Hello,

We build small assembly robots and need a brushed DC servo motor with a plain output shaft, a holding brake and a position encoder. It drives one joint through our own reducer. We expect to take 3,000 a year.

Our amplifier supplies 24 V. The motor must give 30 W continuously, which is 0.095 N m at 3,000 rpm, and 0.29 N m for short accelerations. With the power off it must hold 0.15 N m by itself. The encoder must give 500 lines a turn plus an index, as RS-422 pairs.

The reducer fixes the front end: a 38 mm square flange, a pilot of 30 h7 standing 2 mm proud, four 3.4 mm holes on a 45 mm circle for M3 screws put in from the motor's side, and a 6 h6 shaft reaching 28.5 mm past the mounting face. Expect 30 N across the middle of that length and 10 N along the shaft, either way.

Behind the mounting face we have 150 mm of length and a 46 mm square. Only the leads and their fittings may pass that square, and only on one side. With its leads the motor may weigh 750 g. Our loom takes a six-way latching plug of 4.2 mm pitch for motor and brake, an eight-way plug of 2.5 mm pitch for the encoder, and a loose earth lead.

The robots work indoors at up to 40 °C, in dry dust, so we ask for IP40. Our service people must be able to change worn brushes with the motor still bolted to the arm.

This is a middle-priced product: cost matters, but a dead joint costs our customers more. Our small-motor works will build it. At this volume it can pay for simple tools but not for an automatic line, so assembly is by hand at a bench with small presses.

Regards,
Robot purchasing

---

**What the flange leaves for the body**

An M3 head 5.5 mm across on the 45 mm circle reaches in to a radius of 22.5 − 2.75 = 19.75 mm. The body behind the flange can therefore be barely 39 mm across. I take 38 mm, which leaves each head 0.75 mm. Everything else has to come from length.

Four loads matter: 0.095 N m at 3,000 rpm on a hot winding, 0.29 N m when accelerating, 0.15 N m held without power, and 30 N across the shaft.

**Four poles in a thin steel tube**

The tube is mild steel, 38 mm outside and 34 mm inside, and returns the magnets' flux. With two poles its 2 mm wall would carry 0.25 mWb, which at 1.6 T needs 0.25 mWb / (1.6 T × 2 mm) = 78 mm of tube. The tube is 60 mm long. Four poles halve that to 39 mm. The magnets are only 27 mm long, so flux must spread into the tube ahead of them, and the field has to be calculated, then measured; if it falls short, the wall must thicken.

The magnets are skewed bonded NdFeB arcs. The armature is 26 mm in diameter and 26 mm long, with 13 slots and a wave winding of 17 turns of 0.4 mm wire a coil. At 0.25 mWb a pole, 442 conductors give 4 × 442 × 0.00025 / (2π × 2) = 0.035 N m/A. Thirteen slots and four poles cog 52 times a turn, so the magnet edges are skewed by one such step, 6.9°, along the core.

Rated torque takes 2.94 A with friction included. At 3,000 rpm the motor generates 11.1 V. The hot winding, 1.05 ohm, takes 3.1 V and the brushes about 0.9 V, 15.1 V in all. Peak torque sets the number of turns. It takes 8.5 A and 8.9 V in the winding; with 2 V allowed for the brushes, 3,000 rpm needs 11.1 + 8.9 + 2 = 22 V. With 27 turns of 0.315 mm wire the peak would be only 5.3 A, but the winding would take 14.3 V and leave speed for only about 1,300 rpm.

Two long M2.5 screws tie the ends together through gaps between the magnets. Screws outside the tube would compete with the flange screws for room. The price is 0.45 mm between screw and turning core.

**Brake in front, encoder behind**

The brake could sit under the rear cover, where it is easier to reach. There its 6.3 W and its lining dust would share the air with the encoder. I put it inside the tube, bolted to the flange, which carries the heat into the robot. Changing the brake then means opening the motor, and I accept that.

**Holding with the power off**

Four springs push a steel plate against a friction disc, which bears on a fixed plate behind it. Each spring gives about 2.6 N/mm × 2.28 mm = 6 N. With two faces at 11.3 mm mean radius and friction of 0.35, the brake holds 24 × 2 × 0.0113 × 0.35 = 0.19 N m. One face would give 0.095 N m. Reaching 0.15 N m that way would need 38 N of springs and use up nearly half of the magnet's margin.

The coil has 1,250 turns and 92 ohm. I estimate 55 N of pull across the new 0.12 mm gap when hot and at 21.6 V, and release until wear has opened the gap to 0.25 mm. Both need testing. Four turned spacers, 4.92 mm long, set the gap and keep the plate from turning. The disc floats on a 12 mm square steel hub, pressed on the shaft and cross-pinned.

**Brushes that come out from outside**

Brushes on leaf springs inside the bracket would be cheaper, but the motor would have to come apart to change them. Each brush instead slides in a brass guide under its own screw cap. A wave winding would run on two brushes. Four halve the current density, to 8.5 A / 24 mm² = 35 A/cm² at peak. A spring presses each with 0.6 N when new and 0.38 N after 3 mm of wear.

The caps stand at 45°, clear of the tie screws and the leads. That puts them in line with the flange screws, so a straight driver from behind is blocked. A bent key has 67 mm of room.

**Shaft and bearings**

Both bearings are 626, centred 89.5 mm apart. The side load acts 19.25 mm ahead of the front one, which carries 30 × 108.75 / 89.5 = 36 N, a small load for this size. Bending in the 6 mm shaft is 30 × 19.25 / 21.2 = 27 MPa. The shaft is 420 stainless, hardened and ground.

The rear bearing fixes the shaft. A wave washer loads the front one with 14 to 17 N, more than the 10 N pull, so the rotor stays seated.

**Reading the angle**

An encoder with its own bearings would need a coupling and more length. Here a glass disc sits on the shaft's tail between an LED and one sensor chip. The washer pushes the rotor back by the 0.2 mm of play at the rear bearing and its circlip, which leaves a running gap of 0.8 mm. The chip reads from 0.4 to 1.2 mm.

**Making 3,000 a year**

- The flange is die-cast A380, with its seats turned afterwards.
- The brush bracket has bores on all sides, which would need slides in a die, so it is turned from 6061 bar and cross-bored.
- The cover is pressed from 0.6 mm DC01 sheet.
- Laminations and brush terminals are stamped. Insulators, caps and brush holders are moulded.
- The brake's yoke and hub are turned from free-cutting steel, and its plates are laser-cut.
- Bearings, magnets, commutator, code disc, screws, pins and plugs are bought.

**Leads**

All leads leave on top. The armature pair passes a grommet in the bracket, the brake pair one in the tube, and the encoder cable one in the cover, with a tie inside as a pull stop. Motor and brake wires share the six-way plug, with a varistor across the brake contacts. The earth lead goes to a stud in the bracket.

**Building and opening it**

The brake is stacked on the flange and its gap and torque are checked in the open. The magnet tube goes over it. This front end slides over the wound armature with the brake released, until the disc drops over the hub's square. Bearings are pressed on by their inner rings, so no press force passes through the balls. Bracket, tie screws, encoder and cover follow from behind, and the brushes go in from the side. For service, four caps give access to the brushes.

**Check against the brief**

- 30 W at 3,000 rpm: to be tested on a hot motor; the calculation leaves 8.9 V in hand.
- 0.29 N m: to be tested with the amplifier and brushes at 8.5 A; by calculation a hot winding gives it up to 3,000 rpm on 22 V. The amplifier must supply 8.5 A and be limited to it, which the buyer has to confirm. Each brush then carries 4.25 A for a moment, against a rating of 2.5 A. This stays open: the brush maker must allow it for the time the buyer states, or the brushes must grow.
- Holding 0.15 N m: to be tested, with the release; the calculation gives 0.19 N m at the lowest friction.
- 500 lines and index: met by the bought disc.
- RS-422 pairs: to be tested. The cable has a pair for each channel, but the board has no separate line driver, so the chip itself must drive them. If its data sheet doesn't show that, the board needs a driver.
- Flange, pilot, holes, shaft, plugs and earth lead: sizes met (38, 30 × 2, 3.4 on 45, 6 × 28.5, pitches 4.2 and 2.5 mm). The h7 and h6 limits must go on the drawings.
- 30 N across and 10 N along: met. A 626 bears about 950 N at rest. Hardened 420 endures over 200 MPa, against 81 MPa at the sharp shoulder (three times 27). The rear circlip takes the push.
- Length 150 mm: met, 133 mm to the end of the cover; the loose leads are laid at fitting.
- 46 mm square: met. Caps reach 20.7 mm sideways and a cover screw 20.9 mm downward; only the leads and their fittings pass it, on top.
- 750 g: met on an estimate of 660 g; the first motor must be weighed.
- 40 °C: to be tested. In all, 51 − 30 = 21 W turn to heat. The winding loses 2.94² × 1.05 = 9.1 W beside the brake's 6.3 W. The wire is class F, but the PA6 insulators may set a lower limit. At 1.05 ohm the winding is near 127 °C; insulators not rated for that need another plastic.
- IP40: to be tested. The bearings must be ordered with shields, which the parts list lacks.
- Brush change on the arm: to be tested. The brushes come out from outside, but the arm must leave a hand room at all four caps.
- Hand assembly with small presses: not shown until press forces and hours per motor are worked out. The dies and moulds are not costed.
- Cost: not costed.

design.py (build123d, millimetres) builds the pieces and their assembly, and ends with product, the parts list, where each made piece names the folder of its shop programs. Its other words: bodies: what moves as one, the first standing still; joins: how the copies of a body hold; joints: a tree, each at 0 in the pose drawn; after: joints that move first; flexible: thin and springy; stops: copies that meet at the end of a range; springs: their two ends; cables: drawn only; order: each copy with the way it comes from, and how far; show: about six seconds of the product at work; stands: false if it is held, hung or bolted down; mounted: what a wall, door or bench holds; part_of: the larger machine; in_place: wound, tied or threaded where it sits; yearly: how many are made in a year; spec: the ratings, loads, sizes and flows of such a product; drives: what moves each axis; tolerances: datums, sizes and fits that matter, by piece. Part 1 of 2:

FILE: design.py
"""Brushed DC servo motor, 38 mm frame, 24 V 30 W, with a spring-applied brake and an optical encoder."""
from math import atan, cos, degrees, radians, sin, tan

from build123d import *


# Sizes that end in _AT run along the shaft, rearward from the mounting face.
# Angles run about the shaft: 90 is the top, where all leads leave.
AXIS_HEIGHT = 21
FRAME_D = 38
TOP = 90
EDGE = 0.3
LEAD_IN = 0.4
SPIGOT_PLAY = 0.03
SLIP, PRESS, KNURL = 0.02, 0.02, 0.03  # play of a slip fit, grip of a plug and of a knurled seat
PIN_D, PIN_BORE, PIN_SLOT, LONG_PIN_L, SHORT_PIN_L = 1.5, 0.9, 1.6, 10, 6  # ISO 8752 spring pins

# Front flange: the 38 mm servo flange, with a pilot of 30 h7 and four holes for M3 on a circle of 45
PLATE_T, PLATE_CORNER, PLATE_DRAFT = 4.5, 2.5, 1.5
COLLAR_D = 37.8
PILOT_D, PILOT_H = 30, 2
MOUNT_HOLE, MOUNT_PCD = 3.4, 45  # ISO 273 medium
SPIGOT_L = 2.5
POCKET_R, POCKET_W, POCKET_ARC, POCKET_AT, POCKET_DRAFT, POCKET_FILLET, POCKETS = 13.7, 3.9, 22, 2.5, 3, 0.8, 6

# Yoke tube, magnets and tie screws. A pin in each spigot clocks the tube, and so the field to the brushes
TUBE_AT, TUBE_L = 10.5, 60
TUBE_BORE, RIB_BORE, RIB_L = 34, 33.3, 1
CLOCK_ANGLE, CLOCK_IN, CLOCK_R = 270, 0.9, 18.6
BRAKE_LEAD_AT, TUBE_HEAD_D, TUBE_HEAD_H = 35, 4.8, 0.5
BRAKE_LEAD_HOLE, TUBE_LIP_D = 4, 5.2
POLE_ANGLES = (45, 135, 225, 315)
MAGNET_AT, MAGNET_L, MAGNET_ARC, MAGNET_BORE, BOND = 40.5, 27, 68, 27, 0.05
TIE_ANGLES, TIE_R, TIE_L = (0, 180), 14.7, 90
TIE_HOLE, TIE_HEAD_HOLE, TIE_HEAD_DEPTH, TIE_NOTCH = 2.7, 5, 3, 3.4
PLATE_LABEL_AT, PLATE_LABEL_W, PLATE_LABEL_L, FOIL = 21, 8, 32, 0.15

# Bearings: 626, 6 x 19 x 6. Each goes in from outside, behind a circlip. The rear one fixes the shaft.
# The front shim is picked from 0.1 to 1 so that the wave washer has 1 +-0.05 of room, and presses with 14 to 17 N
BEARING_BORE, BEARING_D, BEARING_W, INNER_RING_D, OUTER_RING_BORE = 6, 19, 6, 10.2, 10.8
FRONT_BEARING_AT, REAR_BEARING_AT = 2, 91.5
WAVE_D, WAVE_BORE, WAVE_T, WAVE_ROOM, WAVE_PRELOAD, WAVES = 18.6, 14.6, 0.2, 1, 0.5, 3  # 31 N/mm
SHIM_D, SHIM_BORE, SHIM_T = 18.9, 13, 0.5  # DIN 988
BORE_RING_T, BORE_GROOVE_D, BORE_GROOVE_W = 1, 20, 1.1  # DIN 472 for a 19 bore
SHAFT_RING_T, SHAFT_GROOVE_D, SHAFT_GROOVE_W = 0.7, 5.7, 0.8  # DIN 471 for a 6 shaft
END_FLOAT = 0.2  # the wave washer pushes the rotor back by the play of the rear bearing and its circlip
SHIM_AT = FRONT_BEARING_AT - WAVE_ROOM - SHIM_T
FRONT_GROOVE_AT = SHIM_AT - BORE_RING_T
REAR_GROOVE_AT = REAR_BEARING_AT + BEARING_W

# Brush bracket and brush gear; sizes that end in _R are distances from the shaft's axis, but for the holder's gate flat and the braid's coil, which are measured from the brush's own axis
BRACKET_AT, BRACKET_L = TUBE_AT + TUBE_L, 22
BRUSH_AT = BRACKET_AT + BRACKET_L / 2
BRACKET_BORE, LEDGE_AT, LEDGE_BORE, BRACKET_WALL_AT, REAR_LIP_BORE = 25, 88.5, 23.6, 90, 15
STEP_D, STEP_L = 36.6, 8
CAP_WELL_D, CAP_WELL_R = 13.5, 15
BUSH_HOLE, BUSH_HEAD_D, BUSH_HEAD_H = 6.5, 8.4, 2.5
BUSH_LIP_D, BUSH_LIP = 7.3, 0.7
EARTH_AT, EARTH_BARREL_D, EARTH_BARREL_L = 75, 4.3, 5
ARROW_LABEL_W, ARROW_LABEL_L = 2.4, 14
CAP_D, CAP_H, CAP_TOP_R, CAP_FLUTES, CAP_FLUTE_D, CAP_CHAMFER, CAP_DISH_D, CAP_DISH = 13, 7, 23.5, 36, 0.6, 0.6, 9.5, 0.3
CAP_THREAD, CAP_PITCH, INSERT_D, INSERT_L = 8, 0.75, 9.6, 5.5  # M8 x 0.75
HOLDER_HOLE, HOLDER_D, HOLDER_R, HOLDER_RIM_D, HOLDER_RIM_T, GATE_FLAT_R = 10, 9.9, 11.5, 13, 1.3, 6
KEY_W, KEY_SPAN, KEY_H, KEYWAY_W, KEYWAY_SPAN = 2.1, 12.8, 2, 2.2, 13.2
GUIDE_D, GUIDE_R, GUIDE_PLAY, GUIDE_FLATS, GUIDE_FLAT_L = 7, 9, 0.1, 5.5, 5.5
RING_D, RING_BORE, RING_T, RING_LEAD_R, RING_LEAD_SPAN, RING_HOLE = 24.9, 10, 1.2, 10.2, 4, 1.1
FORK_R, FORK_T, FORK_W, FORK_H, FORK_BACK, FORK_CORNER, FORK_LEG_W, FORK_LEG_L, FORK_LEG_SPAN = 9.8, 0.5, 8.4, 7.8, 2, 0.25, 0.8, 1.9, 5
BRUSH_T, BRUSH_W, BRUSH_L, BRUSH_PIP_D, BRUSH_PIP_L = 3, 4, 7.5, 2, 1
CONTACT_D, CONTACT_T, CONTACT_HOLE = 6.8, 0.3, 1
BRUSH_SPRING_D, BRUSH_WIRE, BRUSH_COILS, BRUSH_SPRING_FREE = 2.8, 0.2, 11, 14.5  # 0.6 N (50 kPa) on a new brush, 0.38 N after 3 mm of wear
BRAID_D, BRAID_COIL_R = 0.7, 0.7
DRAFT = 1
CAP_R = CAP_TOP_R - CAP_H
CONTACT_R = CAP_R + INSERT_L - CONTACT_T
GUIDE_L = CONTACT_R - GUIDE_R
GUIDE_COLLAR = CAP_WELL_R + HOLDER_RIM_T - GUIDE_R
RING_AT = LEDGE_AT - RING_T

# Armature: 13 slots, wave wound for four poles, 17 turns of 0.4 mm a coil, which fill 45% of a slot with copper.
# 0.25 mWb a pole give 0.035 N m/A; with 0.74 ohm cold and 1.05 hot, 0.095 N m at 3000 rpm take 2.94 A and 15.1 V
CORE_AT, CORE_D, CORE_BORE, LAMINATION_T, LAMINATIONS = 41, 26, 8.5, 0.5, 52
SLOTS, TOOTH_W, SLOT_ROOT_R, SLOT_TOP, SLOT_MOUTH, SLOT_CORNER = 13, 2, 0.8, 11.9, 1.3, 0.3
INSULATOR_D, INSULATOR_T, INSULATOR_L, SLEEVE_T, FRONT_SLEEVE_BORE, REAR_SLEEVE_BORE = 25.6, 1, 6, 1.1, 10.1, 8.6
END_INSULATOR_D = 23.2  # its teeth end with the coils, and turn inside the brush bracket's bore
LINER_T, LINER_TOP, WEDGE_W, WEDGE_T = 0.2, 11.5, 3.4, 0.35
COIL_HEAD_D, COIL_HEAD_L, COIL_HEAD_CORNER = 22.9, 4.4, 2.4
COMMUTATOR_D, COMMUTATOR_BORE, COMMUTATOR_L, BAR_T, BAR_GAP, BAR_START, BAR_L = 16, 8, 13.5, 1.2, 0.4, 1, 12
HOOK_W, HOOK_L, HOOK_T, HOOK_GAP = 1.4, 2.5, 0.7, 0.7
CORE_L = LAMINATIONS * LAMINATION_T
WOUND_L = CORE_L + 2 * INSULATOR_T
COMMUTATOR_AT = CORE_AT + CORE_L + INSULATOR_L
BRUSH_SPRING_R = COMMUTATOR_D / 2 + BRUSH_L
BRUSH_SPRING_L = CONTACT_R - BRUSH_SPRING_R
SLOT_HALF = 180 / SLOTS
SLOT_ROOT = (SLOT_ROOT_R + TOOTH_W / 2) / sin(radians(SLOT_HALF))
# 13 slots and four poles cog 52 times a turn: along the core the magnets' edges are skewed by one such step
MAGNET_SKEW = degrees(atan(radians(360 / (SLOTS * len(POLE_ANGLES))) * MAGNET_BORE / 2 / CORE_L))

# Brake: four springs of 6 N on two faces of friction compound (mean radius 11.3, friction 0.35 to 0.45) give 0.19 N m at least; it is rated 0.15.
# 1250 turns of 0.14 mm, 92 ohm: at 21.6 V and 110 C they pull 55 N across the new gap, and free the brake until wear has opened it to 0.25.
# The inner pole stands back, so that remanence holds the closed plate with under 8 N. Hub and sliding plate have 1 degree of play together
BRAKE_AT = TUBE_AT + SPIGOT_L
BRAKE_D, BRAKE_BORE, BRAKE_BOLT_R, BRAKE_GAP, POLE_RELIEF = 33.6, 9.2, 14.5, 0.12, 0.04
BRAKE_SCREW_ANGLES, BRAKE_SPRING_ANGLES = (60, 120, 240, 300), (30, 150, 210, 330)
BRAKE_PLATE_D, FIXED_T, FIXED_BORE, FIXED_NOTCH, SLIDING_T, SLIDING_BORE = 33.2, 1.5, 20, 6, 2.3, 9.6
FRICTION_D, FRICTION_T, LINING_BORE, LINING_STEP, BOSS_D, BOSS_L = 24.6, 2.5, 20.6, 0.3, 18.8, 4
SPACER_D, SPACER_BORE, SPACER_NOTCH, SPACER_SEAT, SPACER_SEAT_L, SPACER_PILOT_L, SPACER_DRILL = 4, 2.2, 4.1, 3, 2.5, 1.5, 2.8
YOKE_L, YOKE_PILOT_L, YOKE_KEY_L, GROOVE_IN, GROOVE_OUT, GROOVE_L = 15, 2.5, 1.8, 16, 24.4, 13
LEAD_NOTCH, LEAD_NOTCH_R, LEAD_NOTCH_L, LEAD_R, POTTING_SINK = 4, 13.5, 10, 15, 0.2
SPRING_HOLE, SPRING_HOLE_L = 3, 8
BRAKE_SPRING_D, BRAKE_WIRE, BRAKE_COILS, BRAKE_SPRING_FREE = 2.8, 0.45, 12, 10.4
BOBBIN_BORE, BOBBIN_BARREL, BOBBIN_D, BOBBIN_L, BOBBIN_CHEEK, BOBBIN_SLOT, COIL_D = 16.1, 17.8, 24.2, 12.4, 0.9, 1.2, 24
BOBBIN_FLAT_R = 11.5
HUB_BORE, HUB_SQUARE, HUB_D, HUB_L, HUB_NOSE_D, HUB_NOSE_L, HUB_PLAY, HUB_GRIP, SQUARE_CORNER = 8.5, 12, 15.6, 4, 11.6, 0.8, 0.05, 0.015, 1
BRAKE_SCREW_L = 25
POLES_AT = BRAKE_AT + YOKE_L
SLIDING_AT = POLES_AT + BRAKE_GAP
FRICTION_AT = SLIDING_AT + SLIDING_T
FIXED_AT = FRICTION_AT + FRICTION_T
SPACER_L = FIXED_AT - POLES_AT
BRAKE_SPRING_L = SPRING_HOLE_L + BRAKE_GAP
BOBBIN_AT = POLES_AT - GROOVE_L
HUB_AT = CORE_AT - INSULATOR_L - HUB_L
HUB_PIN_AT = HUB_AT + HUB_L / 2

# Rear cover
COVER_SEAM, COVER_END, COVER_CORNER = 0.2, 133, 2
COVER_AT = BRACKET_AT + BRACKET_L + COVER_SEAM
COVER_L = COVER_END - COVER_AT
COVER_T = 0.6
COVER_SCREW_AT, COVER_SCREW_ANGLES, SHORT_SCREW_L = 95.5, (30, 150, 270), 4
GROMMET_AT, GROMMET_D, GROMMET_H = 126, 11, 1.8
GROMMET_HOLE, GROMMET_LIP_D, GROMMET_LIP = 8, 9.6, 1

# Encoder: 500 lines, channels A, B and Z on RS-422 pairs. A collimated LED shines through the disc on one chip, which carries its own reticle.
# two dowels hold it within 0.15. It reads across a gap of 0.4 to 1.2. The air round it reaches 90 C: every part here is rated 105 C or more
BASE_AT = BRACKET_AT + BRACKET_L + STEP_L
BASE_D, BASE_T, BASE_BORE, BASE_PILOT_L = 35.6, 8, 7, 1.5
BASE_SCREW_ANGLES, BASE_SCREW_R, BASE_SCREW_L = (120, 300), 14.8, 12
TRACK_R, LED_SEAT_D, LED_SEAT_L, LED_SLOT = 11, 5.5, 3, 4
LED_D, LED_L, LED_FLANGE_D, LED_FLANGE_T, LED_LENS_D, LED_LENS_H = 4.7, 3.8, 5.4, 0.3, 4, 1.4  # TO-46
POST_ANGLES, POST_R, POST_L, POST_HEX, POST_STUD = (30, 150, 270), 15, 8, 3.5, 4
DOWEL_ANGLES, DOWEL_D, DOWEL_L, DOWEL_IN, DOWEL_DRILL, DOWEL_DRILL_L, DOWEL_HOLE = (60, 210), 2, 16, 5.5, 1.85, 6.2, 2.1
BOARD_D, BOARD_T = 35.6, 1.6
SENSOR_W, SENSOR_T, SENSOR_GAP = 5, 0.9, 0.8
DISC_D, DISC_BORE, DISC_T = 25, 8, 0.5
DISC_HUB_D, DISC_HUB_L, DISC_HUB_BORE, DISC_SPIGOT_L, DISC_SPIGOT_PLAY = 11, 5, 4, 1, 0.06
SOCKET_Y, SOCKET_W, SOCKET_T, SOCKET_H, SOCKET_PITCH, PLUG_H, SIGNALS = -9.5, 13.25, 4.25, 4.05, 1.25, 7.3, 8  # JST GH
LED_PAD_R, LED_PAD_SPAN, LED_PAD_HOLE = 16, 2.54, 1
BOARD_AT = BASE_AT + BASE_T + POST_L
DISC_AT = BOARD_AT - SENSOR_T - SENSOR_GAP - END_FLOAT - DISC_T
DISC_HUB_AT = DISC_AT - DISC_HUB_L
SET_SCREW_AT = DISC_HUB_AT + DISC_HUB_L / 2
LED_AT = BASE_AT + BASE_T - LED_SEAT_L
TIE_HEAD_AT = BASE_AT - TIE_HEAD_DEPTH

# Shaft. Its collar stops the brake's hub on one side and the core on the other
SHAFT_D, SHAFT_OUT = 6, 28.5
NECK_D, SHAFT_COLLAR_D, TAIL_AT, TAIL_D, FLAT_DEPTH, FLAT_L = 8.4, 10, 100, 5.9, 0.3, 3
SHAFT_END = DISC_AT + DISC_SPIGOT_L
FLAT_R = DISC_HUB_BORE / 2 - FLAT_DEPTH
SHAFT_STEPS = (  # diameter, from, to
    (SHAFT_D, -SHAFT_OUT, FRONT_BEARING_AT + BEARING_W),
    (NECK_D, FRONT_BEARING_AT + BEARING_W, HUB_AT - 1),
    (HUB_BORE + HUB_GRIP, HUB_AT - 1, HUB_AT + HUB_L),
    (SHAFT_COLLAR_D, HUB_AT + HUB_L, CORE_AT),
    (CORE_BORE + KNURL, CORE_AT, COMMUTATOR_AT),
    (COMMUTATOR_BORE + KNURL, COMMUTATOR_AT, REAR_BEARING_AT),
    (BEARING_BORE, REAR_BEARING_AT, TAIL_AT),
    (TAIL_D, TAIL_AT, DISC_HUB_AT),
    (DISC_HUB_BORE - SLIP, DISC_HUB_AT, SHAFT_END))

# Tapped holes: diameter, pitch, depth of thread, depth of drill
M2_HOLE, M2_WASHER_D, M2_WASHER_T = 2.4, 5, 0.3  # ISO 273 medium, ISO 7089
M2_SHORT = (2, 0.4, 4.8, 5.8)
M25_DEEP = (2.5, 0.45, 6.8, 8)
M25_THROUGH = (2.5, 0.45, 7.5, 8.5)
M2_HUB = (2, 0.4, 4.4, 5)

# Harness
SIGNAL_CABLE_D, POWER_SLEEVE_D, BRAKE_SLEEVE_D, EARTH_LEAD_D = 5.5, 4.8, 3.3, 2.8
POWER_WIRE_D, BRAKE_WIRE_D, SIGNAL_WIRE_D = 1.8, 1.3, 0.8
BUNDLE_ROLL = 48
BUNDLE_Y = -5
BUNDLE = ((-2, 72, 15.5, 13), (12, 67.5, 15.5, 13), (27, 61.5, 16.5, 13.5), (36, 58, 15.5, 14), (39, 57, 14, 14), (44, 56, 14, 14), (47, 55.5, 15.5, 14), (51, 55.5, 15, 13))  # x, z, width, depth
WRAP_T, TIE_BAND_W, TIE_BAND_T, TIE_BAND_SPAN = 0.5, 4.5, 1, 7
RELIEF_R, RELIEF_W, RELIEF_HEAD = 14, 2.5, 3.5
POWER_PLUG_W, POWER_PLUG_BACK, POWER_PLUG_L, POWER_ROW, POWER_PITCH = 13.5, 6, 17.5, 6.2, 4.2
POWER_PLUG_PLACE, POWER_PLUG_TILT = (140.5, -3, 49), 33
SIGNAL_PLUG_W, SIGNAL_PLUG_T, SIGNAL_PLUG_L, SIGNAL_PITCH = 14, 6.5, 11, 2.5
SIGNAL_PLUG_PLACE, SIGNAL_PLUG_TURN = (58, -7, 67.5), 30
SUPPRESSOR_W, SUPPRESSOR_T, SUPPRESSOR_L = 6.5, 4, 10
SUPPRESSOR_PLACE, SUPPRESSOR_TILT = (139, 0, 54), 20

UP = (Align.CENTER, Align.CENTER, Align.MIN)
DOWN = (Align.CENTER, Align.CENTER, Align.MAX)


def polar(r, angle):
    return r * cos(radians(angle)), r * sin(radians(angle))


def radial(angle, r=0, z=0):
    """A plane whose z points away from the shaft at that angle, and whose x runs along the shaft."""
    return Plane((*polar(r, angle), z), x_dir=(0, 0, 1), z_dir=(*polar(1, angle), 0))


def section(*corners):
    """Half of a turned section, from (radius, z) corners."""
    with BuildSketch(Plane.XZ) as half:
        Polygon(*corners, align=None)
    return half.sketch


def bush_section(bore, outside, length, inner=0.0, outer=0.0):
    """A plain ring with its inner and outer edges broken."""
    a, b = bore / 2, outside / 2
    corners = [(a + inner, 0), (b - outer, 0), (b, outer), (b, length - outer), (b - outer, length), (a + inner, length), (a, length - inner), (a, inner)]
    return section(*dict.fromkeys(corners))


def tap_form(d, pitch, thread, drill):
    """A tapped hole that goes down from z = 0, with its drill's point."""
    core = (d - pitch) / 2
    with BuildPart(mode=Mode.PRIVATE) as form:
        revolve(section((0, 0), (d / 2, 0), (d / 2, -thread), (core, -thread), (core, -drill), (0, -drill - core / tan(radians(59)))), Axis.Z)
    return form.part


def notches(r, width, angles):
    """Round-ended notches from radius r outward."""
    with BuildSketch() as cut:
        for angle in angles:
            with Locations(polar(r + FRAME_D / 8, angle)):
                SlotCenterToCenter(FRAME_D / 4, width, rotation=angle)
    return cut.sketch


def slot_width(u, inset=0.0):
    """Half the width of an armature slot, u from the axis."""
    return u * tan(radians(SLOT_HALF)) - (TOOTH_W / 2 + inset) / cos(radians(SLOT_HALF))


def slot_shape(top, inset=0.0):
    """An armature slot along +x, between parallel teeth, with a round root."""
    r = SLOT_ROOT_R - inset
    u, w = SLOT_ROOT - r * sin(radians(SLOT_HALF)), r * cos(radians(SLOT_HALF))
    with BuildSketch() as slot:
        with BuildLine():
            Polyline((u, w), (top, slot_width(top, inset)), (top, -slot_width(top, inset)), (u, -w))
            ThreePointArc((u, -w), (SLOT_ROOT - r, 0), (u, w))
        make_face()
    return slot.sketch


def star(outside, bore):
    """The outline that laminations and end insulators share."""
    with BuildSketch() as slot:
        add(slot_shape(SLOT_TOP))
        fillet(slot.vertices().group_by(Axis.X)[-1], SLOT_CORNER)
        with Locations((SLOT_TOP + 0.5, 0)):
            Rectangle(2, SLOT_MOUTH)
    with BuildSketch() as outline:
        Circle(outside / 2)
        Circle(bore / 2, mode=Mode.SUBTRACT)
        with PolarLocations(0, SLOTS):
            add(slot.sketch, mode=Mode.SUBTRACT)
    return outline.sketch


# ---------------------------------------------------------------- housing

def flange_pockets():
    """Cored from behind, so that the casting's walls are even; the ribs between them take the screws."""
    with BuildPart(mode=Mode.PRIVATE) as pocket:
        with BuildSketch(Plane.XY.offset(BRAKE_AT + 1)):
            SlotArc(Edge.make_circle(POCKET_R, start_angle=-POCKET_ARC / 2, end_angle=POCKET_ARC / 2), POCKET_W)
        extrude(amount=POCKET_AT - BRAKE_AT - 1, taper=POCKET_DRAFT)
        fillet(pocket.edges().group_by(Axis.Z)[0], POCKET_FILLET)
    with BuildPart(mode=Mode.PRIVATE) as pockets:
        with PolarLocations(0, POCKETS, 180 / POCKETS):
            add(pocket.part)
    return pockets.part


def make_front_flange():
    spigot, seat = (TUBE_BORE - SPIGOT_PLAY) / 2, BEARING_D / 2
    with BuildPart() as flange:
        with BuildSketch(Plane.XY.offset(PLATE_T)):
            RectangleRounded(FRAME_D, FRAME_D, PLATE_CORNER)
        extrude(amount=-PLATE_T, taper=PLATE_DRAFT)
        revolve(section((0, -PILOT_H), (PILOT_D / 2 - EDGE, -PILOT_H), (PILOT_D / 2, EDGE - PILOT_H), (PILOT_D / 2, PLATE_T), (COLLAR_D / 2, PLATE_T),
                        (COLLAR_D / 2, TUBE_AT), (spigot, TUBE_AT), (spigot, BRAKE_AT - LEAD_IN), (spigot - LEAD_IN, BRAKE_AT), (0, BRAKE_AT)), Axis.Z)
        revolve(section((0, -PILOT_H), (seat + EDGE, -PILOT_H), (seat, EDGE - PILOT_H), (seat, BRAKE_AT - LEAD_IN), (seat + LEAD_IN, BRAKE_AT), (0, BRAKE_AT)), Axis.Z, mode=Mode.SUBTRACT)
        with Locations((0, 0, FRONT_GROOVE_AT)):
            Cylinder(BORE_GROOVE_D / 2, BORE_GROOVE_W, align=UP, mode=Mode.SUBTRACT)
        add(flange_pockets(), mode=Mode.SUBTRACT)
        with PolarLocations(MOUNT_PCD / 2, 4, 45):
            Hole(MOUNT_HOLE / 2)
        with Locations(*[(*polar(TIE_R, angle), BRAKE_AT) for angle in TIE_ANGLES]):
            add(tap_form(*M25_DEEP), mode=Mode.SUBTRACT)
        with Locations(*[(*polar(BRAKE_BOLT_R, angle), BRAKE_AT) for angle in BRAKE_SCREW_ANGLES]):
            add(tap_form(*M2_SHORT), mode=Mode.SUBTRACT)
        with Locations(radial(CLOCK_ANGLE, 0, TUBE_AT + CLOCK_IN)):
            Cylinder(PIN_D / 2, FRAME_D / 2, align=UP, mode=Mode.SUBTRACT)
    return flange.part


def make_yoke_tube():
    """The magnets stop on the rib in its bore."""
    bore, rib, shoulder = TUBE_BORE / 2, RIB_BORE / 2, MAGNET_AT - TUBE_AT
    with BuildPart() as tube:
        revolve(bush_section(TUBE_BORE, FRAME_D, TUBE_L, EDGE, EDGE), Axis.Z)
        revolve(section((bore, shoulder), (rib, shoulder), (rib, shoulder - RIB_L), (bore, shoulder - 2 * RIB_L)), Axis.Z)
        with Locations(radial(TOP, FRAME_D / 2, BRAKE_LEAD_AT - TUBE_AT)):
            Cylinder(BRAKE_LEAD_HOLE / 2, FRAME_D - TUBE_BORE, align=DOWN, mode=Mode.SUBTRACT)
        with BuildSketch(radial(CLOCK_ANGLE)):
            with Locations((0, 0), (TUBE_L, 0)):
                SlotCenterToCenter(2 * (CLOCK_IN + BOND), PIN_SLOT)
        extrude(amount=FRAME_D, mode=Mode.SUBTRACT)
    return tube.part


def make_magnet():
    with BuildPart() as magnet:
        revolve(bush_section(MAGNET_BORE, TUBE_BORE - 2 * BOND, MAGNET_L), Axis.Z)
        for side in (-1, 1):
            edge = Axis((0, 0, MAGNET_L / 2), (*polar(1, side * MAGNET_ARC / 2), 0))
            inward = Vector(*polar(1, side * (MAGNET_ARC / 2 - 90))).rotate(Axis((0, 0, 0), edge.direction), MAGNET_SKEW)
            split(bisect_by=Plane(edge.position, z_dir=inward))
    return magnet.part


def make_spring_pin(length):
    with BuildPart() as pin:
        revolve(bush_section(PIN_BORE, PIN_D, length, outer=0.15), Axis.Z)
    return pin.part


def make_brush_bracket():
    spigot, seat, end = (TUBE_BORE - SPIGOT_PLAY) / 2, BEARING_D / 2, BRACKET_L + STEP_L
    ledge, wall, floor, groove, brush = (at - BRACKET_AT for at in (LEDGE_AT, BRACKET_WALL_AT, REAR_BEARING_AT, REAR_GROOVE_AT, BRUSH_AT))
    with BuildPart() as bracket:
        revolve(section((BRACKET_BORE / 2 + EDGE, -SPIGOT_L), (spigot - LEAD_IN, -SPIGOT_L), (spigot, LEAD_IN - SPIGOT_L), (spigot, 0), (FRAME_D / 2, 0),
                        (FRAME_D / 2, BRACKET_L), (STEP_D / 2, BRACKET_L), (STEP_D / 2, end - LEAD_IN), (STEP_D / 2 - LEAD_IN, end),
                        (seat + EDGE, end), (seat, end - EDGE), (seat, floor), (REAR_LIP_BORE / 2, floor), (REAR_LIP_BORE / 2, wall), (LEDGE_BORE / 2, wall), (LEDGE_BORE / 2, ledge),
                        (BRACKET_BORE / 2, ledge), (BRACKET_BORE / 2, EDGE - SPIGOT_L)), Axis.Z)
        with Locations((0, 0, groove)):
            Cylinder(BORE_GROOVE_D / 2, BORE_GROOVE_W, align=UP, mode=Mode.SUBTRACT)
        wells = [radial(angle, CAP_WELL_R, brush) for angle in POLE_ANGLES]
        with Locations(*wells):
            Cylinder(CAP_WELL_D / 2, CAP_H, align=UP, mode=Mode.SUBTRACT)
            Cylinder(HOLDER_HOLE / 2, CAP_WELL_R - GUIDE_R, align=DOWN, mode=Mode.SUBTRACT)
        with BuildSketch(*wells):
            SlotOverall(KEYWAY_SPAN, KEYWAY_W)
        extrude(amount=HOLDER_R - CAP_WELL_R, mode=Mode.SUBTRACT)
        with Locations(radial(TOP, FRAME_D / 2, brush)):
            Cylinder(BUSH_HOLE / 2, FRAME_D / 2 - GUIDE_R, align=DOWN, mode=Mode.SUBTRACT)
        with Locations(radial(TOP, FRAME_D / 2, EARTH_AT - BRACKET_AT)):
            add(tap_form(*M25_THROUGH), mode=Mode.SUBTRACT)
        with Locations(*[radial(angle, STEP_D / 2, COVER_SCREW_AT - BRACKET_AT) for angle in COVER_SCREW_ANGLES]):
            add(tap_form(*M2_SHORT), mode=Mode.SUBTRACT)
        with Locations(*[(*polar(TIE_R, angle), end) for angle in TIE_ANGLES]):
            CounterBoreHole(TIE_HOLE / 2, TIE_HEAD_HOLE / 2, TIE_HEAD_DEPTH)
        with Locations(radial(CLOCK_ANGLE, 0, -CLOCK_IN)):
            Cylinder(PIN_D / 2, FRAME_D / 2, align=UP, mode=Mode.SUBTRACT)
        with Locations(*[(*polar(BASE_SCREW_R, angle), end) for angle in BASE_SCREW_ANGLES]):
            add(tap_form(*M2_SHORT), mode=Mode.SUBTRACT)
    return bracket.part


def make_rear_cover():
    with BuildPart() as cover:
        Cylinder(FRAME_D / 2, COVER_L, align=UP)
        fillet(cover.edges().sort_by(Axis.Z)[-1], COVER_CORNER)
        offset(amount=-COVER_T, openings=cover.faces().sort_by(Axis.Z)[0])
        with Locations(*[radial(angle, FRAME_D / 2, COVER_SCREW_AT - COVER_AT) for angle in COVER_SCREW_ANGLES]):
            Cylinder(M2_HOLE / 2, 4 * COVER_T, mode=Mode.SUBTRACT)
        with Locations(radial(TOP, FRAME_D / 2, GROMMET_AT - COVER_AT)):
            Cylinder(GROMMET_HOLE / 2, 6 * COVER_T, mode=Mode.SUBTRACT)
    return cover.part


def make_label(width, length, corner):
    """A blank label as it lies on the frame, centred on +x."""
    chord = FRAME_D * sin(length / FRAME_D)
    with BuildPart() as label:
        with BuildSketch(radial(0)):
            RectangleRounded(width, chord, corner)
        extrude(amount=FRAME_D)
        Cylinder(FRAME_D / 2 + FOIL, 2 * width, rotation=(0, 0, 180), mode=Mode.INTERSECT)
        Cylinder(FRAME_D / 2, 2 * width, rotation=(0, 0, 180), mode=Mode.SUBTRACT)
    return label.part


def make_nameplate():
    return make_label(PLATE_LABEL_W, PLATE_LABEL_L, 1)


def make_arrow_label():
    return make_label(ARROW_LABEL_W, ARROW_LABEL_L, EDGE)


# ---------------------------------------------------------------- armature

def shaft_steps(rows, way):
    """(radius, z) corners from one end inward. Each step has a lead-in; a low step is all lead-in."""
    corners, below = [], 0
    for d, *ends in rows:
        start, end = ends[::way]
        lead = EDGE if d - below > 7 * EDGE else EDGE / 2 if d - below > 4 * EDGE else (d - below) / 2
        corners += [(d / 2 - lead, start), (d / 2, start + way * lead), (d / 2, end)]
        below = d
    return list(dict.fromkeys((round(r, 3), round(z, 3)) for r, z in corners))


def make_shaft():
    front, rear = shaft_steps(SHAFT_STEPS[:4], 1), shaft_steps(SHAFT_STEPS[:2:-1], -1)
    with BuildPart() as shaft:
        revolve(section((0, -SHAFT_OUT), *front[:-1], *rear[-2::-1], (0, SHAFT_END)), Axis.Z)
        with BuildSketch(Plane.XY.offset(REAR_GROOVE_AT)):
            Circle(BEARING_BORE)
            Circle(SHAFT_GROOVE_D / 2, mode=Mode.SUBTRACT)
        extrude(amount=SHAFT_GROOVE_W, mode=Mode.SUBTRACT)
        with Locations(radial(0, FLAT_R, SET_SCREW_AT)):
            Box(FLAT_L, SHAFT_D, 1, align=UP, mode=Mode.SUBTRACT)
        with Locations(radial(0, 0, HUB_PIN_AT)):
            Cylinder(PIN_D / 2, HUB_D, mode=Mode.SUBTRACT)
    return shaft.part


def make_lamination():
    with BuildPart() as lamination:
        extrude(star(CORE_D, CORE_BORE), amount=LAMINATION_T)
    return lamination.part


def insulator(rim, bore):
    """A star that covers the core's end, and a sleeve over the shaft. Both walls lean toward the sleeve's end."""
    lean, inside, outside = INSULATOR_L * tan(radians(DRAFT)), bore / 2, bore / 2 + SLEEVE_T
    with BuildPart() as piece:
        extrude(star(rim, bore + SLEEVE_T), amount=INSULATOR_T)
        revolve(section((inside + lean, 0), (outside + lean, 0), (outside, INSULATOR_L), (inside, INSULATOR_L)), Axis.Z)
    return piece.part


def make_end_insulator():
    return insulator(END_INSULATOR_D, REAR_SLEEVE_BORE)


def make_front_insulator():
    return insulator(INSULATOR_D, FRONT_SLEEVE_BORE)


def make_slot_liner():
    with BuildPart() as liner:
        with BuildSketch():
            add(slot_shape(LINER_TOP))
            add(slot_shape(LINER_TOP, LINER_T), mode=Mode.SUBTRACT)
        extrude(amount=WOUND_L)
    return liner.part


def make_slot_wedge():
    """It lies on the liner's edges, under the teeth's tips, and shuts the slot."""
    with BuildPart() as wedge:
        Box(WEDGE_W, WOUND_L, WEDGE_T, align=UP)
    return wedge.part


def make_winding():
    # The 13 coils are one solid, the room that their wire takes
    outside = COIL_HEAD_D / 2
    hook = COMMUTATOR_AT + BAR_START + HOOK_T - (CORE_AT - INSULATOR_T)
    with BuildPart() as winding:
        with BuildSketch():
            with PolarLocations(0, SLOTS):
                add(slot_shape(LINER_TOP, LINER_T))
        extrude(amount=WOUND_L)
        with BuildSketch(Plane.XZ) as heads:
            for bore, middle in ((FRONT_SLEEVE_BORE, -COIL_HEAD_L / 2), (REAR_SLEEVE_BORE, WOUND_L + COIL_HEAD_L / 2)):
                inside = bore / 2 + SLEEVE_T + 0.15
                with Locations(((inside + outside) / 2, middle)):
                    Rectangle(outside - inside, COIL_HEAD_L)
            fillet(heads.vertices().group_by(Axis.Y)[0] + heads.vertices().group_by(Axis.Y)[-1], COIL_HEAD_CORNER)
        revolve(axis=Axis.Z)
        # Each coil's ends loop round the hook of a bar and are fused there
        with BuildSketch(Plane.XY.offset(WOUND_L + COIL_HEAD_L / 2)):
            with PolarLocations(COMMUTATOR_D / 2 + HOOK_GAP / 2, SLOTS):
                with Locations((0, (HOOK_W + HOOK_GAP) / 2), (0, -(HOOK_W + HOOK_GAP) / 2)):
                    Circle(HOOK_GAP / 2 - 0.02)
        extrude(amount=hook + HOOK_GAP / 2 - WOUND_L - COIL_HEAD_L / 2)
        with Locations((0, 0, hook)), PolarLocations(COMMUTATOR_D / 2 + HOOK_GAP / 2, SLOTS):
            Box(HOOK_GAP, HOOK_W + 2 * HOOK_GAP, HOOK_GAP, align=UP)
    return winding.part


def make_commutator_core():
    with BuildPart() as core:
        revolve(bush_section(COMMUTATOR_BORE, COMMUTATOR_D - 2 * BAR_T, COMMUTATOR_L, EDGE), Axis.Z)
    return core.part


def make_commutator_bar():
    r = COMMUTATOR_D / 2
    with BuildPart() as bar:
        with BuildSketch():
            Circle(r)
            Circle(r - BAR_T, mode=Mode.SUBTRACT)
            apex = BAR_GAP / 2 / sin(radians(SLOT_HALF))
            Polygon((apex, 0), (apex + r, -r * tan(radians(SLOT_HALF))), (apex + r, r * tan(radians(SLOT_HALF))), align=None, mode=Mode.INTERSECT)
        extrude(amount=BAR_L)
        with BuildSketch(Plane.XZ):
            Polygon((r - HOOK_T, 0), (r + HOOK_GAP + HOOK_T, 0), (r + HOOK_GAP + HOOK_T, HOOK_L), (r + HOOK_GAP, HOOK_L), (r + HOOK_GAP, HOOK_T), (r - HOOK_T, HOOK_T), align=None)
        extrude(amount=HOOK_W / 2, both=True)
    return bar.part


# ---------------------------------------------------------------- bearings

def make_inner_ring():
    with BuildPart() as ring:
        revolve(bush_section(BEARING_BORE, INNER_RING_D, BEARING_W, inner=EDGE), Axis.Z)
    return ring.part


def make_outer_ring():
    with BuildPart() as ring:
        revolve(bush_section(OUTER_RING_BORE, BEARING_D, BEARING_W, outer=EDGE), Axis.Z)
    return ring.part


def make_wave_washer():
    rise, count = WAVE_ROOM + WAVE_PRELOAD - WAVE_T, 12 * WAVES
    with BuildPart() as washer:
        rims = [Edge.make_spline([Vector(*polar(d / 2, k * 360 / count), z + rise * (1 + cos(radians(WAVES * k * 360 / count))) / 2) for k in range(count)],
                                 periodic=True, parameters=list(range(count + 1)))
                for d, z in ((WAVE_BORE, 0), (WAVE_D, 0), (WAVE_D, WAVE_T), (WAVE_BORE, WAVE_T))]
        add(Solid(Shell([Face.make_surface_from_curves(rims[k - 1], rims[k]) for k in range(4)])).fix())
    return washer.part


def make_shim():
    with BuildPart() as shim:
        revolve(bush_section(SHIM_BORE, SHIM_D, SHIM_T), Axis.Z)
    return shim.part


def make_bore_ring():
    with BuildPart() as ring:
        with BuildSketch():
            Circle(BORE_GROOVE_D / 2)
            with Locations((0.5, 0)):
                Circle(BORE_GROOVE_D / 2 - 1.7, mode=Mode.SUBTRACT)
            with Locations(polar(7.7, 22), polar(7.7, -22)):
                Circle(1.7)
                Circle(0.9, mode=Mode.SUBTRACT)
            with Locations((BORE_GROOVE_D / 2, 0)):
                Rectangle(6, 4, mode=Mode.SUBTRACT)
        extrude(amount=BORE_RING_T)
    return ring.part


def make_shaft_ring():
    with BuildPart() as ring:
        with BuildSketch():
            with Locations((-0.3, 0)):
                Circle(SHAFT_GROOVE_D / 2 + 1)
            with Locations(polar(4, 20), polar(4, -20)):
                Circle(1.05)
                Circle(0.55, mode=Mode.SUBTRACT)
            Circle(SHAFT_GROOVE_D / 2, mode=Mode.SUBTRACT)
            with Locations((SHAFT_GROOVE_D / 2, 0)):
                Rectangle(6, 1, mode=Mode.SUBTRACT)
        extrude(amount=SHAFT_RING_T)
    return ring.part


# ---------------------------------------------------------------- brush gear

def make_brush_holder():
    """Two keys under its rim lay the brush along the shaft and take the cap's torque; the guide's flats are moulded in."""
    seat = CAP_WELL_R - HOLDER_R
    with BuildPart() as holder:
        revolve(section((0, 0), (HOLDER_D / 2 - seat * tan(radians(DRAFT)), 0), (HOLDER_D / 2, seat), (HOLDER_RIM_D / 2, seat),
                        (HOLDER_RIM_D / 2 - HOLDER_RIM_T * tan(radians(DRAFT)), seat + HOLDER_RIM_T), (0, seat + HOLDER_RIM_T)), Axis.Z)
        with BuildSketch(Plane.XY.offset(seat)):
            SlotOverall(KEY_SPAN, KEY_W)
        extrude(amount=-KEY_H, taper=DRAFT)
        split(bisect_by=Plane.XZ.offset(-GATE_FLAT_R))
        with Locations((0, 0, GUIDE_R - HOLDER_R)):
            add(guide_body(), mode=Mode.SUBTRACT)
    return holder.part


def guide_body():
    """The outside of a brush guide. The flats at its inner end slide into the terminal's fork."""
    body, crest, flat = GUIDE_D / 2, CAP_THREAD / 2, GUIDE_FLATS / 2
    with BuildPart(mode=Mode.PRIVATE) as guide:
        revolve(section((0, 0), (body, 0), (body, GUIDE_COLLAR), (crest, GUIDE_COLLAR), (crest, GUIDE_L - crest + body), (body, GUIDE_L), (0, GUIDE_L)), Axis.Z)
        with BuildSketch(Plane.YZ):
            Polygon((flat - LEAD_IN, 0), (crest, 0), (crest, GUIDE_FLAT_L), (flat, GUIDE_FLAT_L), (flat, LEAD_IN), align=None)
            mirror(about=Plane.YZ)
        extrude(amount=crest, both=True, mode=Mode.SUBTRACT)
    return guide.part


def make_brush_guide():
    with BuildPart() as guide:
        add(guide_body())
        with BuildSketch():
            Rectangle(BRUSH_W + GUIDE_PLAY, BRUSH_T + GUIDE_PLAY)
        extrude(amount=GUIDE_L, mode=Mode.SUBTRACT)
    return guide.part


def fork_corners():
    """The terminal's outline: its back stands on the wiring ring at x = 0, its legs go through it, and its prongs point to -x."""
    gap, leg = (GUIDE_FLATS + GUIDE_PLAY) / 2, FORK_LEG_SPAN / 2
    half = [(0, leg - FORK_LEG_W / 2), (FORK_LEG_L, leg - FORK_LEG_W / 2), (FORK_LEG_L, leg + FORK_LEG_W / 2), (0, leg + FORK_LEG_W / 2),
            (0, FORK_W / 2), (-FORK_H, FORK_W / 2), (-FORK_H, gap), (-FORK_BACK, gap)]
    return half + [(x, -y) for x, y in half[::-1]]


def make_brush_terminal():
    with BuildPart() as terminal:
        with BuildSketch() as outline:
            Polygon(*fork_corners(), align=None)
            fillet([corner for corner in outline.vertices() if abs(corner.X) > BOND or abs(corner.Y) > FORK_W / 2 - BOND], FORK_CORNER)
        extrude(amount=FORK_T)
    return terminal.part


def fork_legs(angle):
    return [Vector(FORK_R + FORK_T / 2, side * FORK_LEG_SPAN / 2).rotate(Axis.Z, angle) for side in (-1, 1)]


def make_wiring_ring():
    """A board whose two copper sides each link two opposite brushes to one lead. It also keeps carbon dust from the bearing."""
    with BuildPart() as ring:
        with BuildSketch():
            Circle(RING_D / 2)
            Circle(RING_BORE / 2, mode=Mode.SUBTRACT)
            with Locations(*[leg for angle in POLE_ANGLES for leg in fork_legs(angle)], (-RING_LEAD_SPAN / 2, RING_LEAD_R), (RING_LEAD_SPAN / 2, RING_LEAD_R)):
                Circle(RING_HOLE / 2, mode=Mode.SUBTRACT)
        extrude(amount=RING_T)
    return ring.part


def make_brush():
    with BuildPart() as brush:
        with Locations((0, 0, -1)):
            Box(BRUSH_W, BRUSH_T, BRUSH_L + 1, align=UP)
        with Locations((0, 0, -COMMUTATOR_D / 2)):
            Cylinder(COMMUTATOR_D / 2, 2 * BRUSH_W, rotation=(0, 90, 0), mode=Mode.SUBTRACT)
        with Locations((0, 0, BRUSH_L)):
            Cylinder(BRUSH_PIP_D / 2, BRUSH_PIP_L, align=UP)
    return brush.part


def make_brush_spring():
    with BuildPart() as spring:
        revolve(bush_section(BRUSH_SPRING_D - 2 * BRUSH_WIRE, BRUSH_SPRING_D, BRUSH_SPRING_L), Axis.Z)
    return spring.part


def make_contact_disc():
    with BuildPart() as disc:
        Cylinder(CONTACT_D / 2, CONTACT_T, align=UP)
        Hole(CONTACT_HOLE / 2)
    return disc.part


def make_cap_insert():
    with BuildPart() as insert:
        revolve(bush_section(CAP_THREAD, INSERT_D, INSERT_L), Axis.Z)
    return insert.part


def make_brush_cap():
    lean = tan(radians(DRAFT))
    core, top = INSERT_D / 2, CAP_D / 2 - CAP_H * lean
    with BuildPart() as cap:
        revolve(section((core, 0), (CAP_D / 2, 0), (top + CAP_CHAMFER * lean, CAP_H - CAP_CHAMFER), (top - CAP_CHAMFER, CAP_H),
                        (CAP_DISH_D / 2 + EDGE, CAP_H), (CAP_DISH_D / 2, CAP_H - CAP_DISH), (0, CAP_H - CAP_DISH), (0, INSERT_L), (core, INSERT_L)), Axis.Z)
        with PolarLocations(CAP_D / 2 + CAP_FLUTE_D / 10, CAP_FLUTES, 180 / CAP_FLUTES):
            Cylinder(CAP_FLUTE_D / 2, 3 * CAP_H, rotation=(0, -DRAFT, 0), mode=Mode.SUBTRACT)
    return cap.part


# ---------------------------------------------------------------- brake

def make_fixed_plate():
    with BuildPart() as plate:
        with BuildSketch():
            Circle(BRAKE_PLATE_D / 2)
            Circle(FIXED_BORE / 2, mode=Mode.SUBTRACT)
            add(notches(TIE_R, TIE_NOTCH, TIE_ANGLES), mode=Mode.SUBTRACT)
            add(notches(LEAD_NOTCH_R + FIXED_NOTCH / 2, FIXED_NOTCH, [TOP]), mode=Mode.SUBTRACT)
            with Locations(*[polar(BRAKE_BOLT_R, angle) for angle in BRAKE_SCREW_ANGLES]):
                Circle(SPACER_BORE / 2, mode=Mode.SUBTRACT)
        extrude(amount=FIXED_T)
    return plate.part


def make_sliding_plate(stock=0.0):
    """The spacers guide it in four milled notches; stock is what the laser leaves on their flanks."""
    with BuildPart() as plate:
        with BuildSketch():
            Circle(BRAKE_PLATE_D / 2)
            Circle(SLIDING_BORE / 2, mode=Mode.SUBTRACT)
            add(notches(TIE_R, TIE_NOTCH, TIE_ANGLES), mode=Mode.SUBTRACT)
            add(notches(LEAD_NOTCH_R + LEAD_NOTCH / 2, LEAD_NOTCH, [TOP]), mode=Mode.SUBTRACT)
            add(notches(BRAKE_BOLT_R - BOND, SPACER_NOTCH - 2 * stock, BRAKE_SCREW_ANGLES), mode=Mode.SUBTRACT)
        extrude(amount=SLIDING_T)
    return plate.part


def make_friction_disc(stock=0.0):
    """Only the rim rubs, and the boss carries the square. Stock is what lathe and broach take from the moulding."""
    rim, lining, web, boss = FRICTION_D / 2, LINING_BORE / 2, LINING_BORE / 2 - LINING_STEP, BOSS_D / 2
    back, square = FRICTION_T - LINING_STEP, HUB_SQUARE + HUB_PLAY - 2 * stock
    with BuildPart() as disc:
        revolve(section((0, LINING_STEP), (web, LINING_STEP), (lining + stock, -stock), (rim, -stock), (rim, FRICTION_T + stock), (lining + stock, FRICTION_T + stock),
                        (web, back), (boss, back), (boss - (BOSS_L - back) * tan(radians(DRAFT)), BOSS_L), (0, BOSS_L)), Axis.Z)
        with BuildSketch():
            RectangleRounded(square, square, SQUARE_CORNER - stock)
        extrude(amount=BOSS_L, mode=Mode.SUBTRACT)
        chamfer(disc.faces().sort_by(Axis.Z)[-1].inner_wires()[0].edges(), LEAD_IN + stock)
    return disc.part


def make_brake_hub():
    """A light press and a cross pin hold it; its cone centres the friction disc."""
    bore, corner = HUB_BORE / 2, HUB_D / 2
    with BuildPart() as hub:
        revolve(section((bore, 0), (HUB_NOSE_D / 2, 0), (corner, HUB_NOSE_L), (corner, HUB_L), (bore + EDGE, HUB_L), (bore, HUB_L - EDGE)), Axis.Z)
        Box(HUB_SQUARE, HUB_SQUARE, HUB_L, align=UP, mode=Mode.INTERSECT)
        with Locations(radial(0, 0, HUB_PIN_AT - HUB_AT)):
            Cylinder(PIN_D / 2, HUB_D, mode=Mode.SUBTRACT)
    return hub.part


def make_brake_spacer():
    """Its pilot stands in the yoke, and its shoulder on the outer pole."""
    bore, body, pilot, edge = SPACER_BORE / 2, SPACER_D / 2, (SPACER_SEAT - SPIGOT_PLAY) / 2, EDGE / 2
    with BuildPart() as spacer:
        revolve(section((bore, -SPACER_PILOT_L), (pilot - edge, -SPACER_PILOT_L), (pilot, edge - SPACER_PILOT_L), (pilot, 0), (body, 0),
                        (body, SPACER_L - EDGE), (body - EDGE, SPACER_L), (bore, SPACER_L)), Axis.Z)
    return spacer.part

def make_brake_yoke():
    """Its back seats on the flange at z = 0, with a pilot in the bearing's bore and a notch for the flange's pin."""
    bore, rim, pilot, middle, inner = BRAKE_BORE / 2, BRAKE_D / 2, (BEARING_D - SPIGOT_PLAY) / 2, (GROOVE_IN + GROOVE_OUT) / 4, YOKE_L - POLE_RELIEF
    poles = Plane.XY.offset(YOKE_L)
    with BuildPart() as yoke:
        revolve(section((bore + EDGE, -YOKE_PILOT_L), (pilot - EDGE, -YOKE_PILOT_L), (pilot, EDGE - YOKE_PILOT_L), (pilot, 0), (rim - EDGE, 0), (rim, EDGE), (rim, YOKE_L - EDGE),
                        (rim - EDGE, YOKE_L), (middle, YOKE_L), (middle, inner), (bore + EDGE, inner), (bore, inner - EDGE), (bore, EDGE - YOKE_PILOT_L)), Axis.Z)
        with BuildSketch(poles):
            Circle(GROOVE_OUT / 2)
            Circle(GROOVE_IN / 2, mode=Mode.SUBTRACT)
        extrude(amount=-GROOVE_L, mode=Mode.SUBTRACT)
        extrude(poles * notches(TIE_R, TIE_NOTCH, TIE_ANGLES), amount=-YOKE_L, mode=Mode.SUBTRACT)
        extrude(poles * notches(LEAD_NOTCH_R, LEAD_NOTCH, [TOP]), amount=-LEAD_NOTCH_L, mode=Mode.SUBTRACT)
        extrude(Plane.XY.offset(-YOKE_PILOT_L) * notches(CLOCK_R - LONG_PIN_L - EDGE, PIN_SLOT, [CLOCK_ANGLE]), amount=YOKE_KEY_L, mode=Mode.SUBTRACT)
        with Locations(*[(*polar(BRAKE_BOLT_R, angle), YOKE_L) for angle in BRAKE_SCREW_ANGLES]):
            CounterBoreHole(SPACER_DRILL / 2, SPACER_SEAT / 2, SPACER_SEAT_L)
        with Locations(*[(*polar(BRAKE_BOLT_R, angle), YOKE_L) for angle in BRAKE_SPRING_ANGLES]):
            Cylinder(SPRING_HOLE / 2, SPRING_HOLE_L, align=DOWN, mode=Mode.SUBTRACT)
    return yoke.part


def make_brake_spring():
    with BuildPart() as spring:
        revolve(bush_section(BRAKE_SPRING_D - 2 * BRAKE_WIRE, BRAKE_SPRING_D, BRAKE_SPRING_L), Axis.Z)
    return spring.part


def make_brake_bobbin():
    """The slot in one cheek leads the winding's start out past its layers. Opposite, a flat on the rims keeps the gate's vestige clear of the yoke."""
    bore, barrel, rim = BOBBIN_BORE / 2, BOBBIN_BARREL / 2, BOBBIN_D / 2
    tip, flare = BOBBIN_CHEEK - 0.1, BOBBIN_L / 2 * tan(radians(DRAFT))
    with BuildPart() as bobbin:
        revolve(section((bore + flare, 0), (rim, 0), (rim, tip), (barrel, BOBBIN_CHEEK), (barrel, BOBBIN_L - BOBBIN_CHEEK), (rim, BOBBIN_L - tip), (rim, BOBBIN_L),
                        (bore + flare, BOBBIN_L), (bore, BOBBIN_L / 2)), Axis.Z)
        fillet(bobbin.edges().filter_by(GeomType.CIRCLE).filter_by(lambda edge: abs(edge.radius - barrel) < BOND), EDGE)
        with Locations((0, barrel + 2 * EDGE, BOBBIN_L)):
            Box(BOBBIN_SLOT, rim, BOBBIN_CHEEK, align=(Align.CENTER, Align.MIN, Align.MAX), mode=Mode.SUBTRACT)
        split(bisect_by=Plane.XZ.offset(BOBBIN_FLAT_R), keep=Keep.BOTTOM)
    return bobbin.part


def make_brake_coil():
    with BuildPart() as coil:
        revolve(bush_section(BOBBIN_BARREL, COIL_D, BOBBIN_L - 2 * BOBBIN_CHEEK, inner=EDGE), Axis.Z)
    return coil.part


def make_brake_potting():
    """Epoxy seals the groove and fills the notch, where it holds both splices and the first 9 mm of the leads."""
    # The film that runs round the coil is left out
    top, floor = GROOVE_L - POTTING_SINK, GROOVE_L - LEAD_NOTCH_L
    with BuildPart() as potting:
        extrude(Plane.XY.offset(floor) * notches(LEAD_NOTCH_R, LEAD_NOTCH, [TOP]), amount=top - floor)
        Cylinder(BRAKE_D / 2 - EDGE, GROOVE_L, align=UP, mode=Mode.INTERSECT)
        Cylinder(BOBBIN_D / 2, GROOVE_L, align=UP, mode=Mode.SUBTRACT)
        with BuildSketch(Plane.XY.offset(BOBBIN_L)):
            Circle(GROOVE_OUT / 2)
            Circle(GROOVE_IN / 2, mode=Mode.SUBTRACT)
        extrude(amount=top - BOBBIN_L)
        with BuildSketch(Plane.XY.offset(top)):
            with Locations((0, LEAD_R)):
                SlotCenterToCenter(BRAKE_WIRE_D, BRAKE_WIRE_D)
        extrude(amount=floor + 1 - top, mode=Mode.SUBTRACT)
    return potting.part


# ---------------------------------------------------------------- encoder

def make_encoder_base():
    pilot, rim = (BEARING_D - SPIGOT_PLAY) / 2, BASE_D / 2
    with BuildPart() as base:
        revolve(section((BASE_BORE / 2, -BASE_PILOT_L), (pilot - EDGE, -BASE_PILOT_L), (pilot, EDGE - BASE_PILOT_L), (pilot, 0), (rim - EDGE, 0), (rim, EDGE),
                        (rim, BASE_T - EDGE), (rim - EDGE, BASE_T), (BASE_BORE / 2, BASE_T)), Axis.Z)
        extrude(notches(TRACK_R, LED_SLOT, [TOP]), amount=BASE_T, both=True, mode=Mode.SUBTRACT)
        with Locations((*polar(TRACK_R, TOP), BASE_T)):
            Cylinder(LED_SEAT_D / 2, LED_SEAT_L, align=DOWN, mode=Mode.SUBTRACT)
        with Locations(*[polar(BASE_SCREW_R, angle) for angle in BASE_SCREW_ANGLES]):
            Hole(M2_HOLE / 2)
        with Locations(*[(*polar(POST_R, angle), BASE_T) for angle in POST_ANGLES]):
            add(tap_form(*M2_SHORT), mode=Mode.SUBTRACT)
        with Locations(*[(*polar(POST_R, angle), BASE_T) for angle in DOWEL_ANGLES]):
            add(tap_form(DOWEL_D, DOWEL_D - DOWEL_DRILL, DOWEL_IN, DOWEL_DRILL_L), mode=Mode.SUBTRACT)
    return base.part


def make_led():
    with BuildPart() as led:
        Cylinder(LED_LENS_D / 2, LED_L + LED_LENS_H, align=UP)
        fillet(led.edges().sort_by(Axis.Z)[-1], LED_LENS_H - 0.1)
        Cylinder(LED_D / 2, LED_L, align=UP)
        Cylinder(LED_FLANGE_D / 2, LED_FLANGE_T, align=UP)
        with GridLocations(LED_PAD_SPAN, 0, 2, 1):
            Cylinder(0.23, 3.5, align=DOWN)
    return led.part


def make_dowel():
    with BuildPart() as dowel:
        Cylinder(DOWEL_D / 2, DOWEL_L, align=UP)
        chamfer(dowel.edges().filter_by(GeomType.CIRCLE), DOWEL_D / 10)
    return dowel.part


def make_board_post():
    with BuildPart() as post:
        with BuildSketch():
            RegularPolygon(POST_HEX / 2, 6, major_radius=False, rotation=30)
        extrude(amount=POST_L)
        Cylinder(1, POST_STUD, align=DOWN)
        with Locations((0, 0, POST_L)):
            Cylinder(1, POST_STUD, align=DOWN, mode=Mode.SUBTRACT)
    return post.part


def make_disc_hub():
    bore, body, spigot, end = DISC_HUB_BORE / 2, DISC_HUB_D / 2, (DISC_BORE - DISC_SPIGOT_PLAY) / 2, DISC_HUB_L + DISC_SPIGOT_L
    with BuildPart() as hub:
        revolve(section((bore + EDGE, 0), (body - EDGE, 0), (body, EDGE), (body, DISC_HUB_L), (spigot, DISC_HUB_L), (spigot, end - EDGE), (spigot - EDGE, end),
                        (bore, end), (bore, EDGE)), Axis.Z)
        with Locations(radial(0, body, SET_SCREW_AT - DISC_HUB_AT)):
            add(tap_form(*M2_HUB), mode=Mode.SUBTRACT)
    return hub.part


def make_code_disc():
    with BuildPart() as disc:
        revolve(bush_section(DISC_BORE, DISC_D, DISC_T, inner=0.1), Axis.Z)
    return disc.part


def make_sensor():
    with BuildPart() as sensor:
        Box(SENSOR_W, SENSOR_W, SENSOR_T, align=DOWN)
    return sensor.part


def make_encoder_board():
    with BuildPart() as board:
        with BuildSketch():
            Circle(BOARD_D / 2)
            with Locations(*[polar(POST_R, angle) for angle in POST_ANGLES]):
                Circle(M2_HOLE / 2, mode=Mode.SUBTRACT)
            with Locations(*[polar(POST_R, angle) for angle in DOWEL_ANGLES]):
                Circle(DOWEL_HOLE / 2, mode=Mode.SUBTRACT)
            with Locations(polar(LED_PAD_R, TOP)), GridLocations(LED_PAD_SPAN, 0, 2, 1):
                Circle(LED_PAD_HOLE / 2, mode=Mode.SUBTRACT)
        extrude(amount=BOARD_T)
    return board.part


def make_board_socket():
    with BuildPart() as socket:
        Box(SOCKET_W, SOCKET_T, SOCKET_H, align=UP)
        with Locations((0, 0, 1)):
            Box(SOCKET_W - 2, SOCKET_T - 1.25, SOCKET_H, align=UP, mode=Mode.SUBTRACT)
    return socket.part


def make_board_plug():
    with BuildPart() as plug:
        Box(SOCKET_W - 2 + 2 * PRESS, SOCKET_T - 1.25 + 2 * PRESS, PLUG_H - 1, align=UP)
        with Locations((0, 0, SOCKET_H - 1)):
            Box(SOCKET_W - 1, SOCKET_T, PLUG_H - SOCKET_H, align=UP)
    return plug.part


# ---------------------------------------------------------------- harness

def make_lead_bush():
    """z points out of the bracket, from the shaft's axis. Its lip snaps out inside the bore."""
    skin, bore = FRAME_D / 2, BRACKET_BORE / 2
    with BuildPart() as lip:
        Cylinder(BUSH_LIP_D / 2, bore, align=UP)
        Cylinder(bore, FRAME_D, rotation=(0, 90, 0), mode=Mode.INTERSECT)
    with BuildPart() as bush:
        with Locations((0, 0, skin - 1)):
            Cylinder(BUSH_HEAD_D / 2, BUSH_HEAD_H + 1, align=UP)
        fillet(bush.edges().sort_by(Axis.Z)[-1], 1.6)
        Cylinder(skin, FRAME_D, rotation=(0, 90, 0), mode=Mode.SUBTRACT)
        Cylinder(BUSH_HOLE / 2, skin + 0.5, align=UP)
        add(lip.part)
        Cylinder(bore - BUSH_LIP, FRAME_D, rotation=(0, 90, 0), mode=Mode.SUBTRACT)
        Cylinder(POWER_SLEEVE_D / 2, FRAME_D, align=UP, mode=Mode.SUBTRACT)
    return bush.part


def make_tube_grommet():
    """z points out of the tube, from the shaft's axis. Its head takes a push on the lead, and the lip inside a pull."""
    skin, bore = FRAME_D / 2, TUBE_BORE / 2
    with BuildPart() as lip:
        Cylinder(TUBE_LIP_D / 2, bore, align=UP)
        Cylinder(bore, FRAME_D, rotation=(0, 90, 0), mode=Mode.INTERSECT)
    with BuildPart() as grommet:
        Cylinder(TUBE_HEAD_D / 2, skin + TUBE_HEAD_H, align=UP)
        fillet(grommet.edges().sort_by(Axis.Z)[-1], EDGE)
        Cylinder(skin, FRAME_D, rotation=(0, 90, 0), mode=Mode.SUBTRACT)
        Cylinder(BRAKE_LEAD_HOLE / 2, skin + TUBE_HEAD_H, align=UP)
        add(lip.part)
        Cylinder(bore - BUSH_LIP, FRAME_D, rotation=(0, 90, 0), mode=Mode.SUBTRACT)
        Cylinder(BRAKE_SLEEVE_D / 2, FRAME_D, align=UP, mode=Mode.SUBTRACT)
    return grommet.part


def make_cover_grommet():
    """z points out of the cover, from the shaft's axis."""
    skin = FRAME_D / 2
    with BuildPart() as lip:
        Cylinder(GROMMET_LIP_D / 2, skin, align=UP)
        Cylinder(skin - COVER_T, FRAME_D, rotation=(0, 90, 0), mode=Mode.INTERSECT)
    with BuildPart() as grommet:
        Cylinder(GROMMET_D / 2, skin + GROMMET_H, align=UP)
        fillet(grommet.edges().sort_by(Axis.Z)[-1], 1.6)
        Cylinder(skin, FRAME_D, rotation=(0, 90, 0), mode=Mode.SUBTRACT)
        Cylinder(GROMMET_HOLE / 2, skin + 1, align=UP)
        add(lip.part)
        Cylinder(skin - COVER_T - GROMMET_LIP, FRAME_D, rotation=(0, 90, 0), mode=Mode.SUBTRACT)
        Cylinder(SIGNAL_CABLE_D / 2, FRAME_D, align=UP, mode=Mode.SUBTRACT)
    return grommet.part
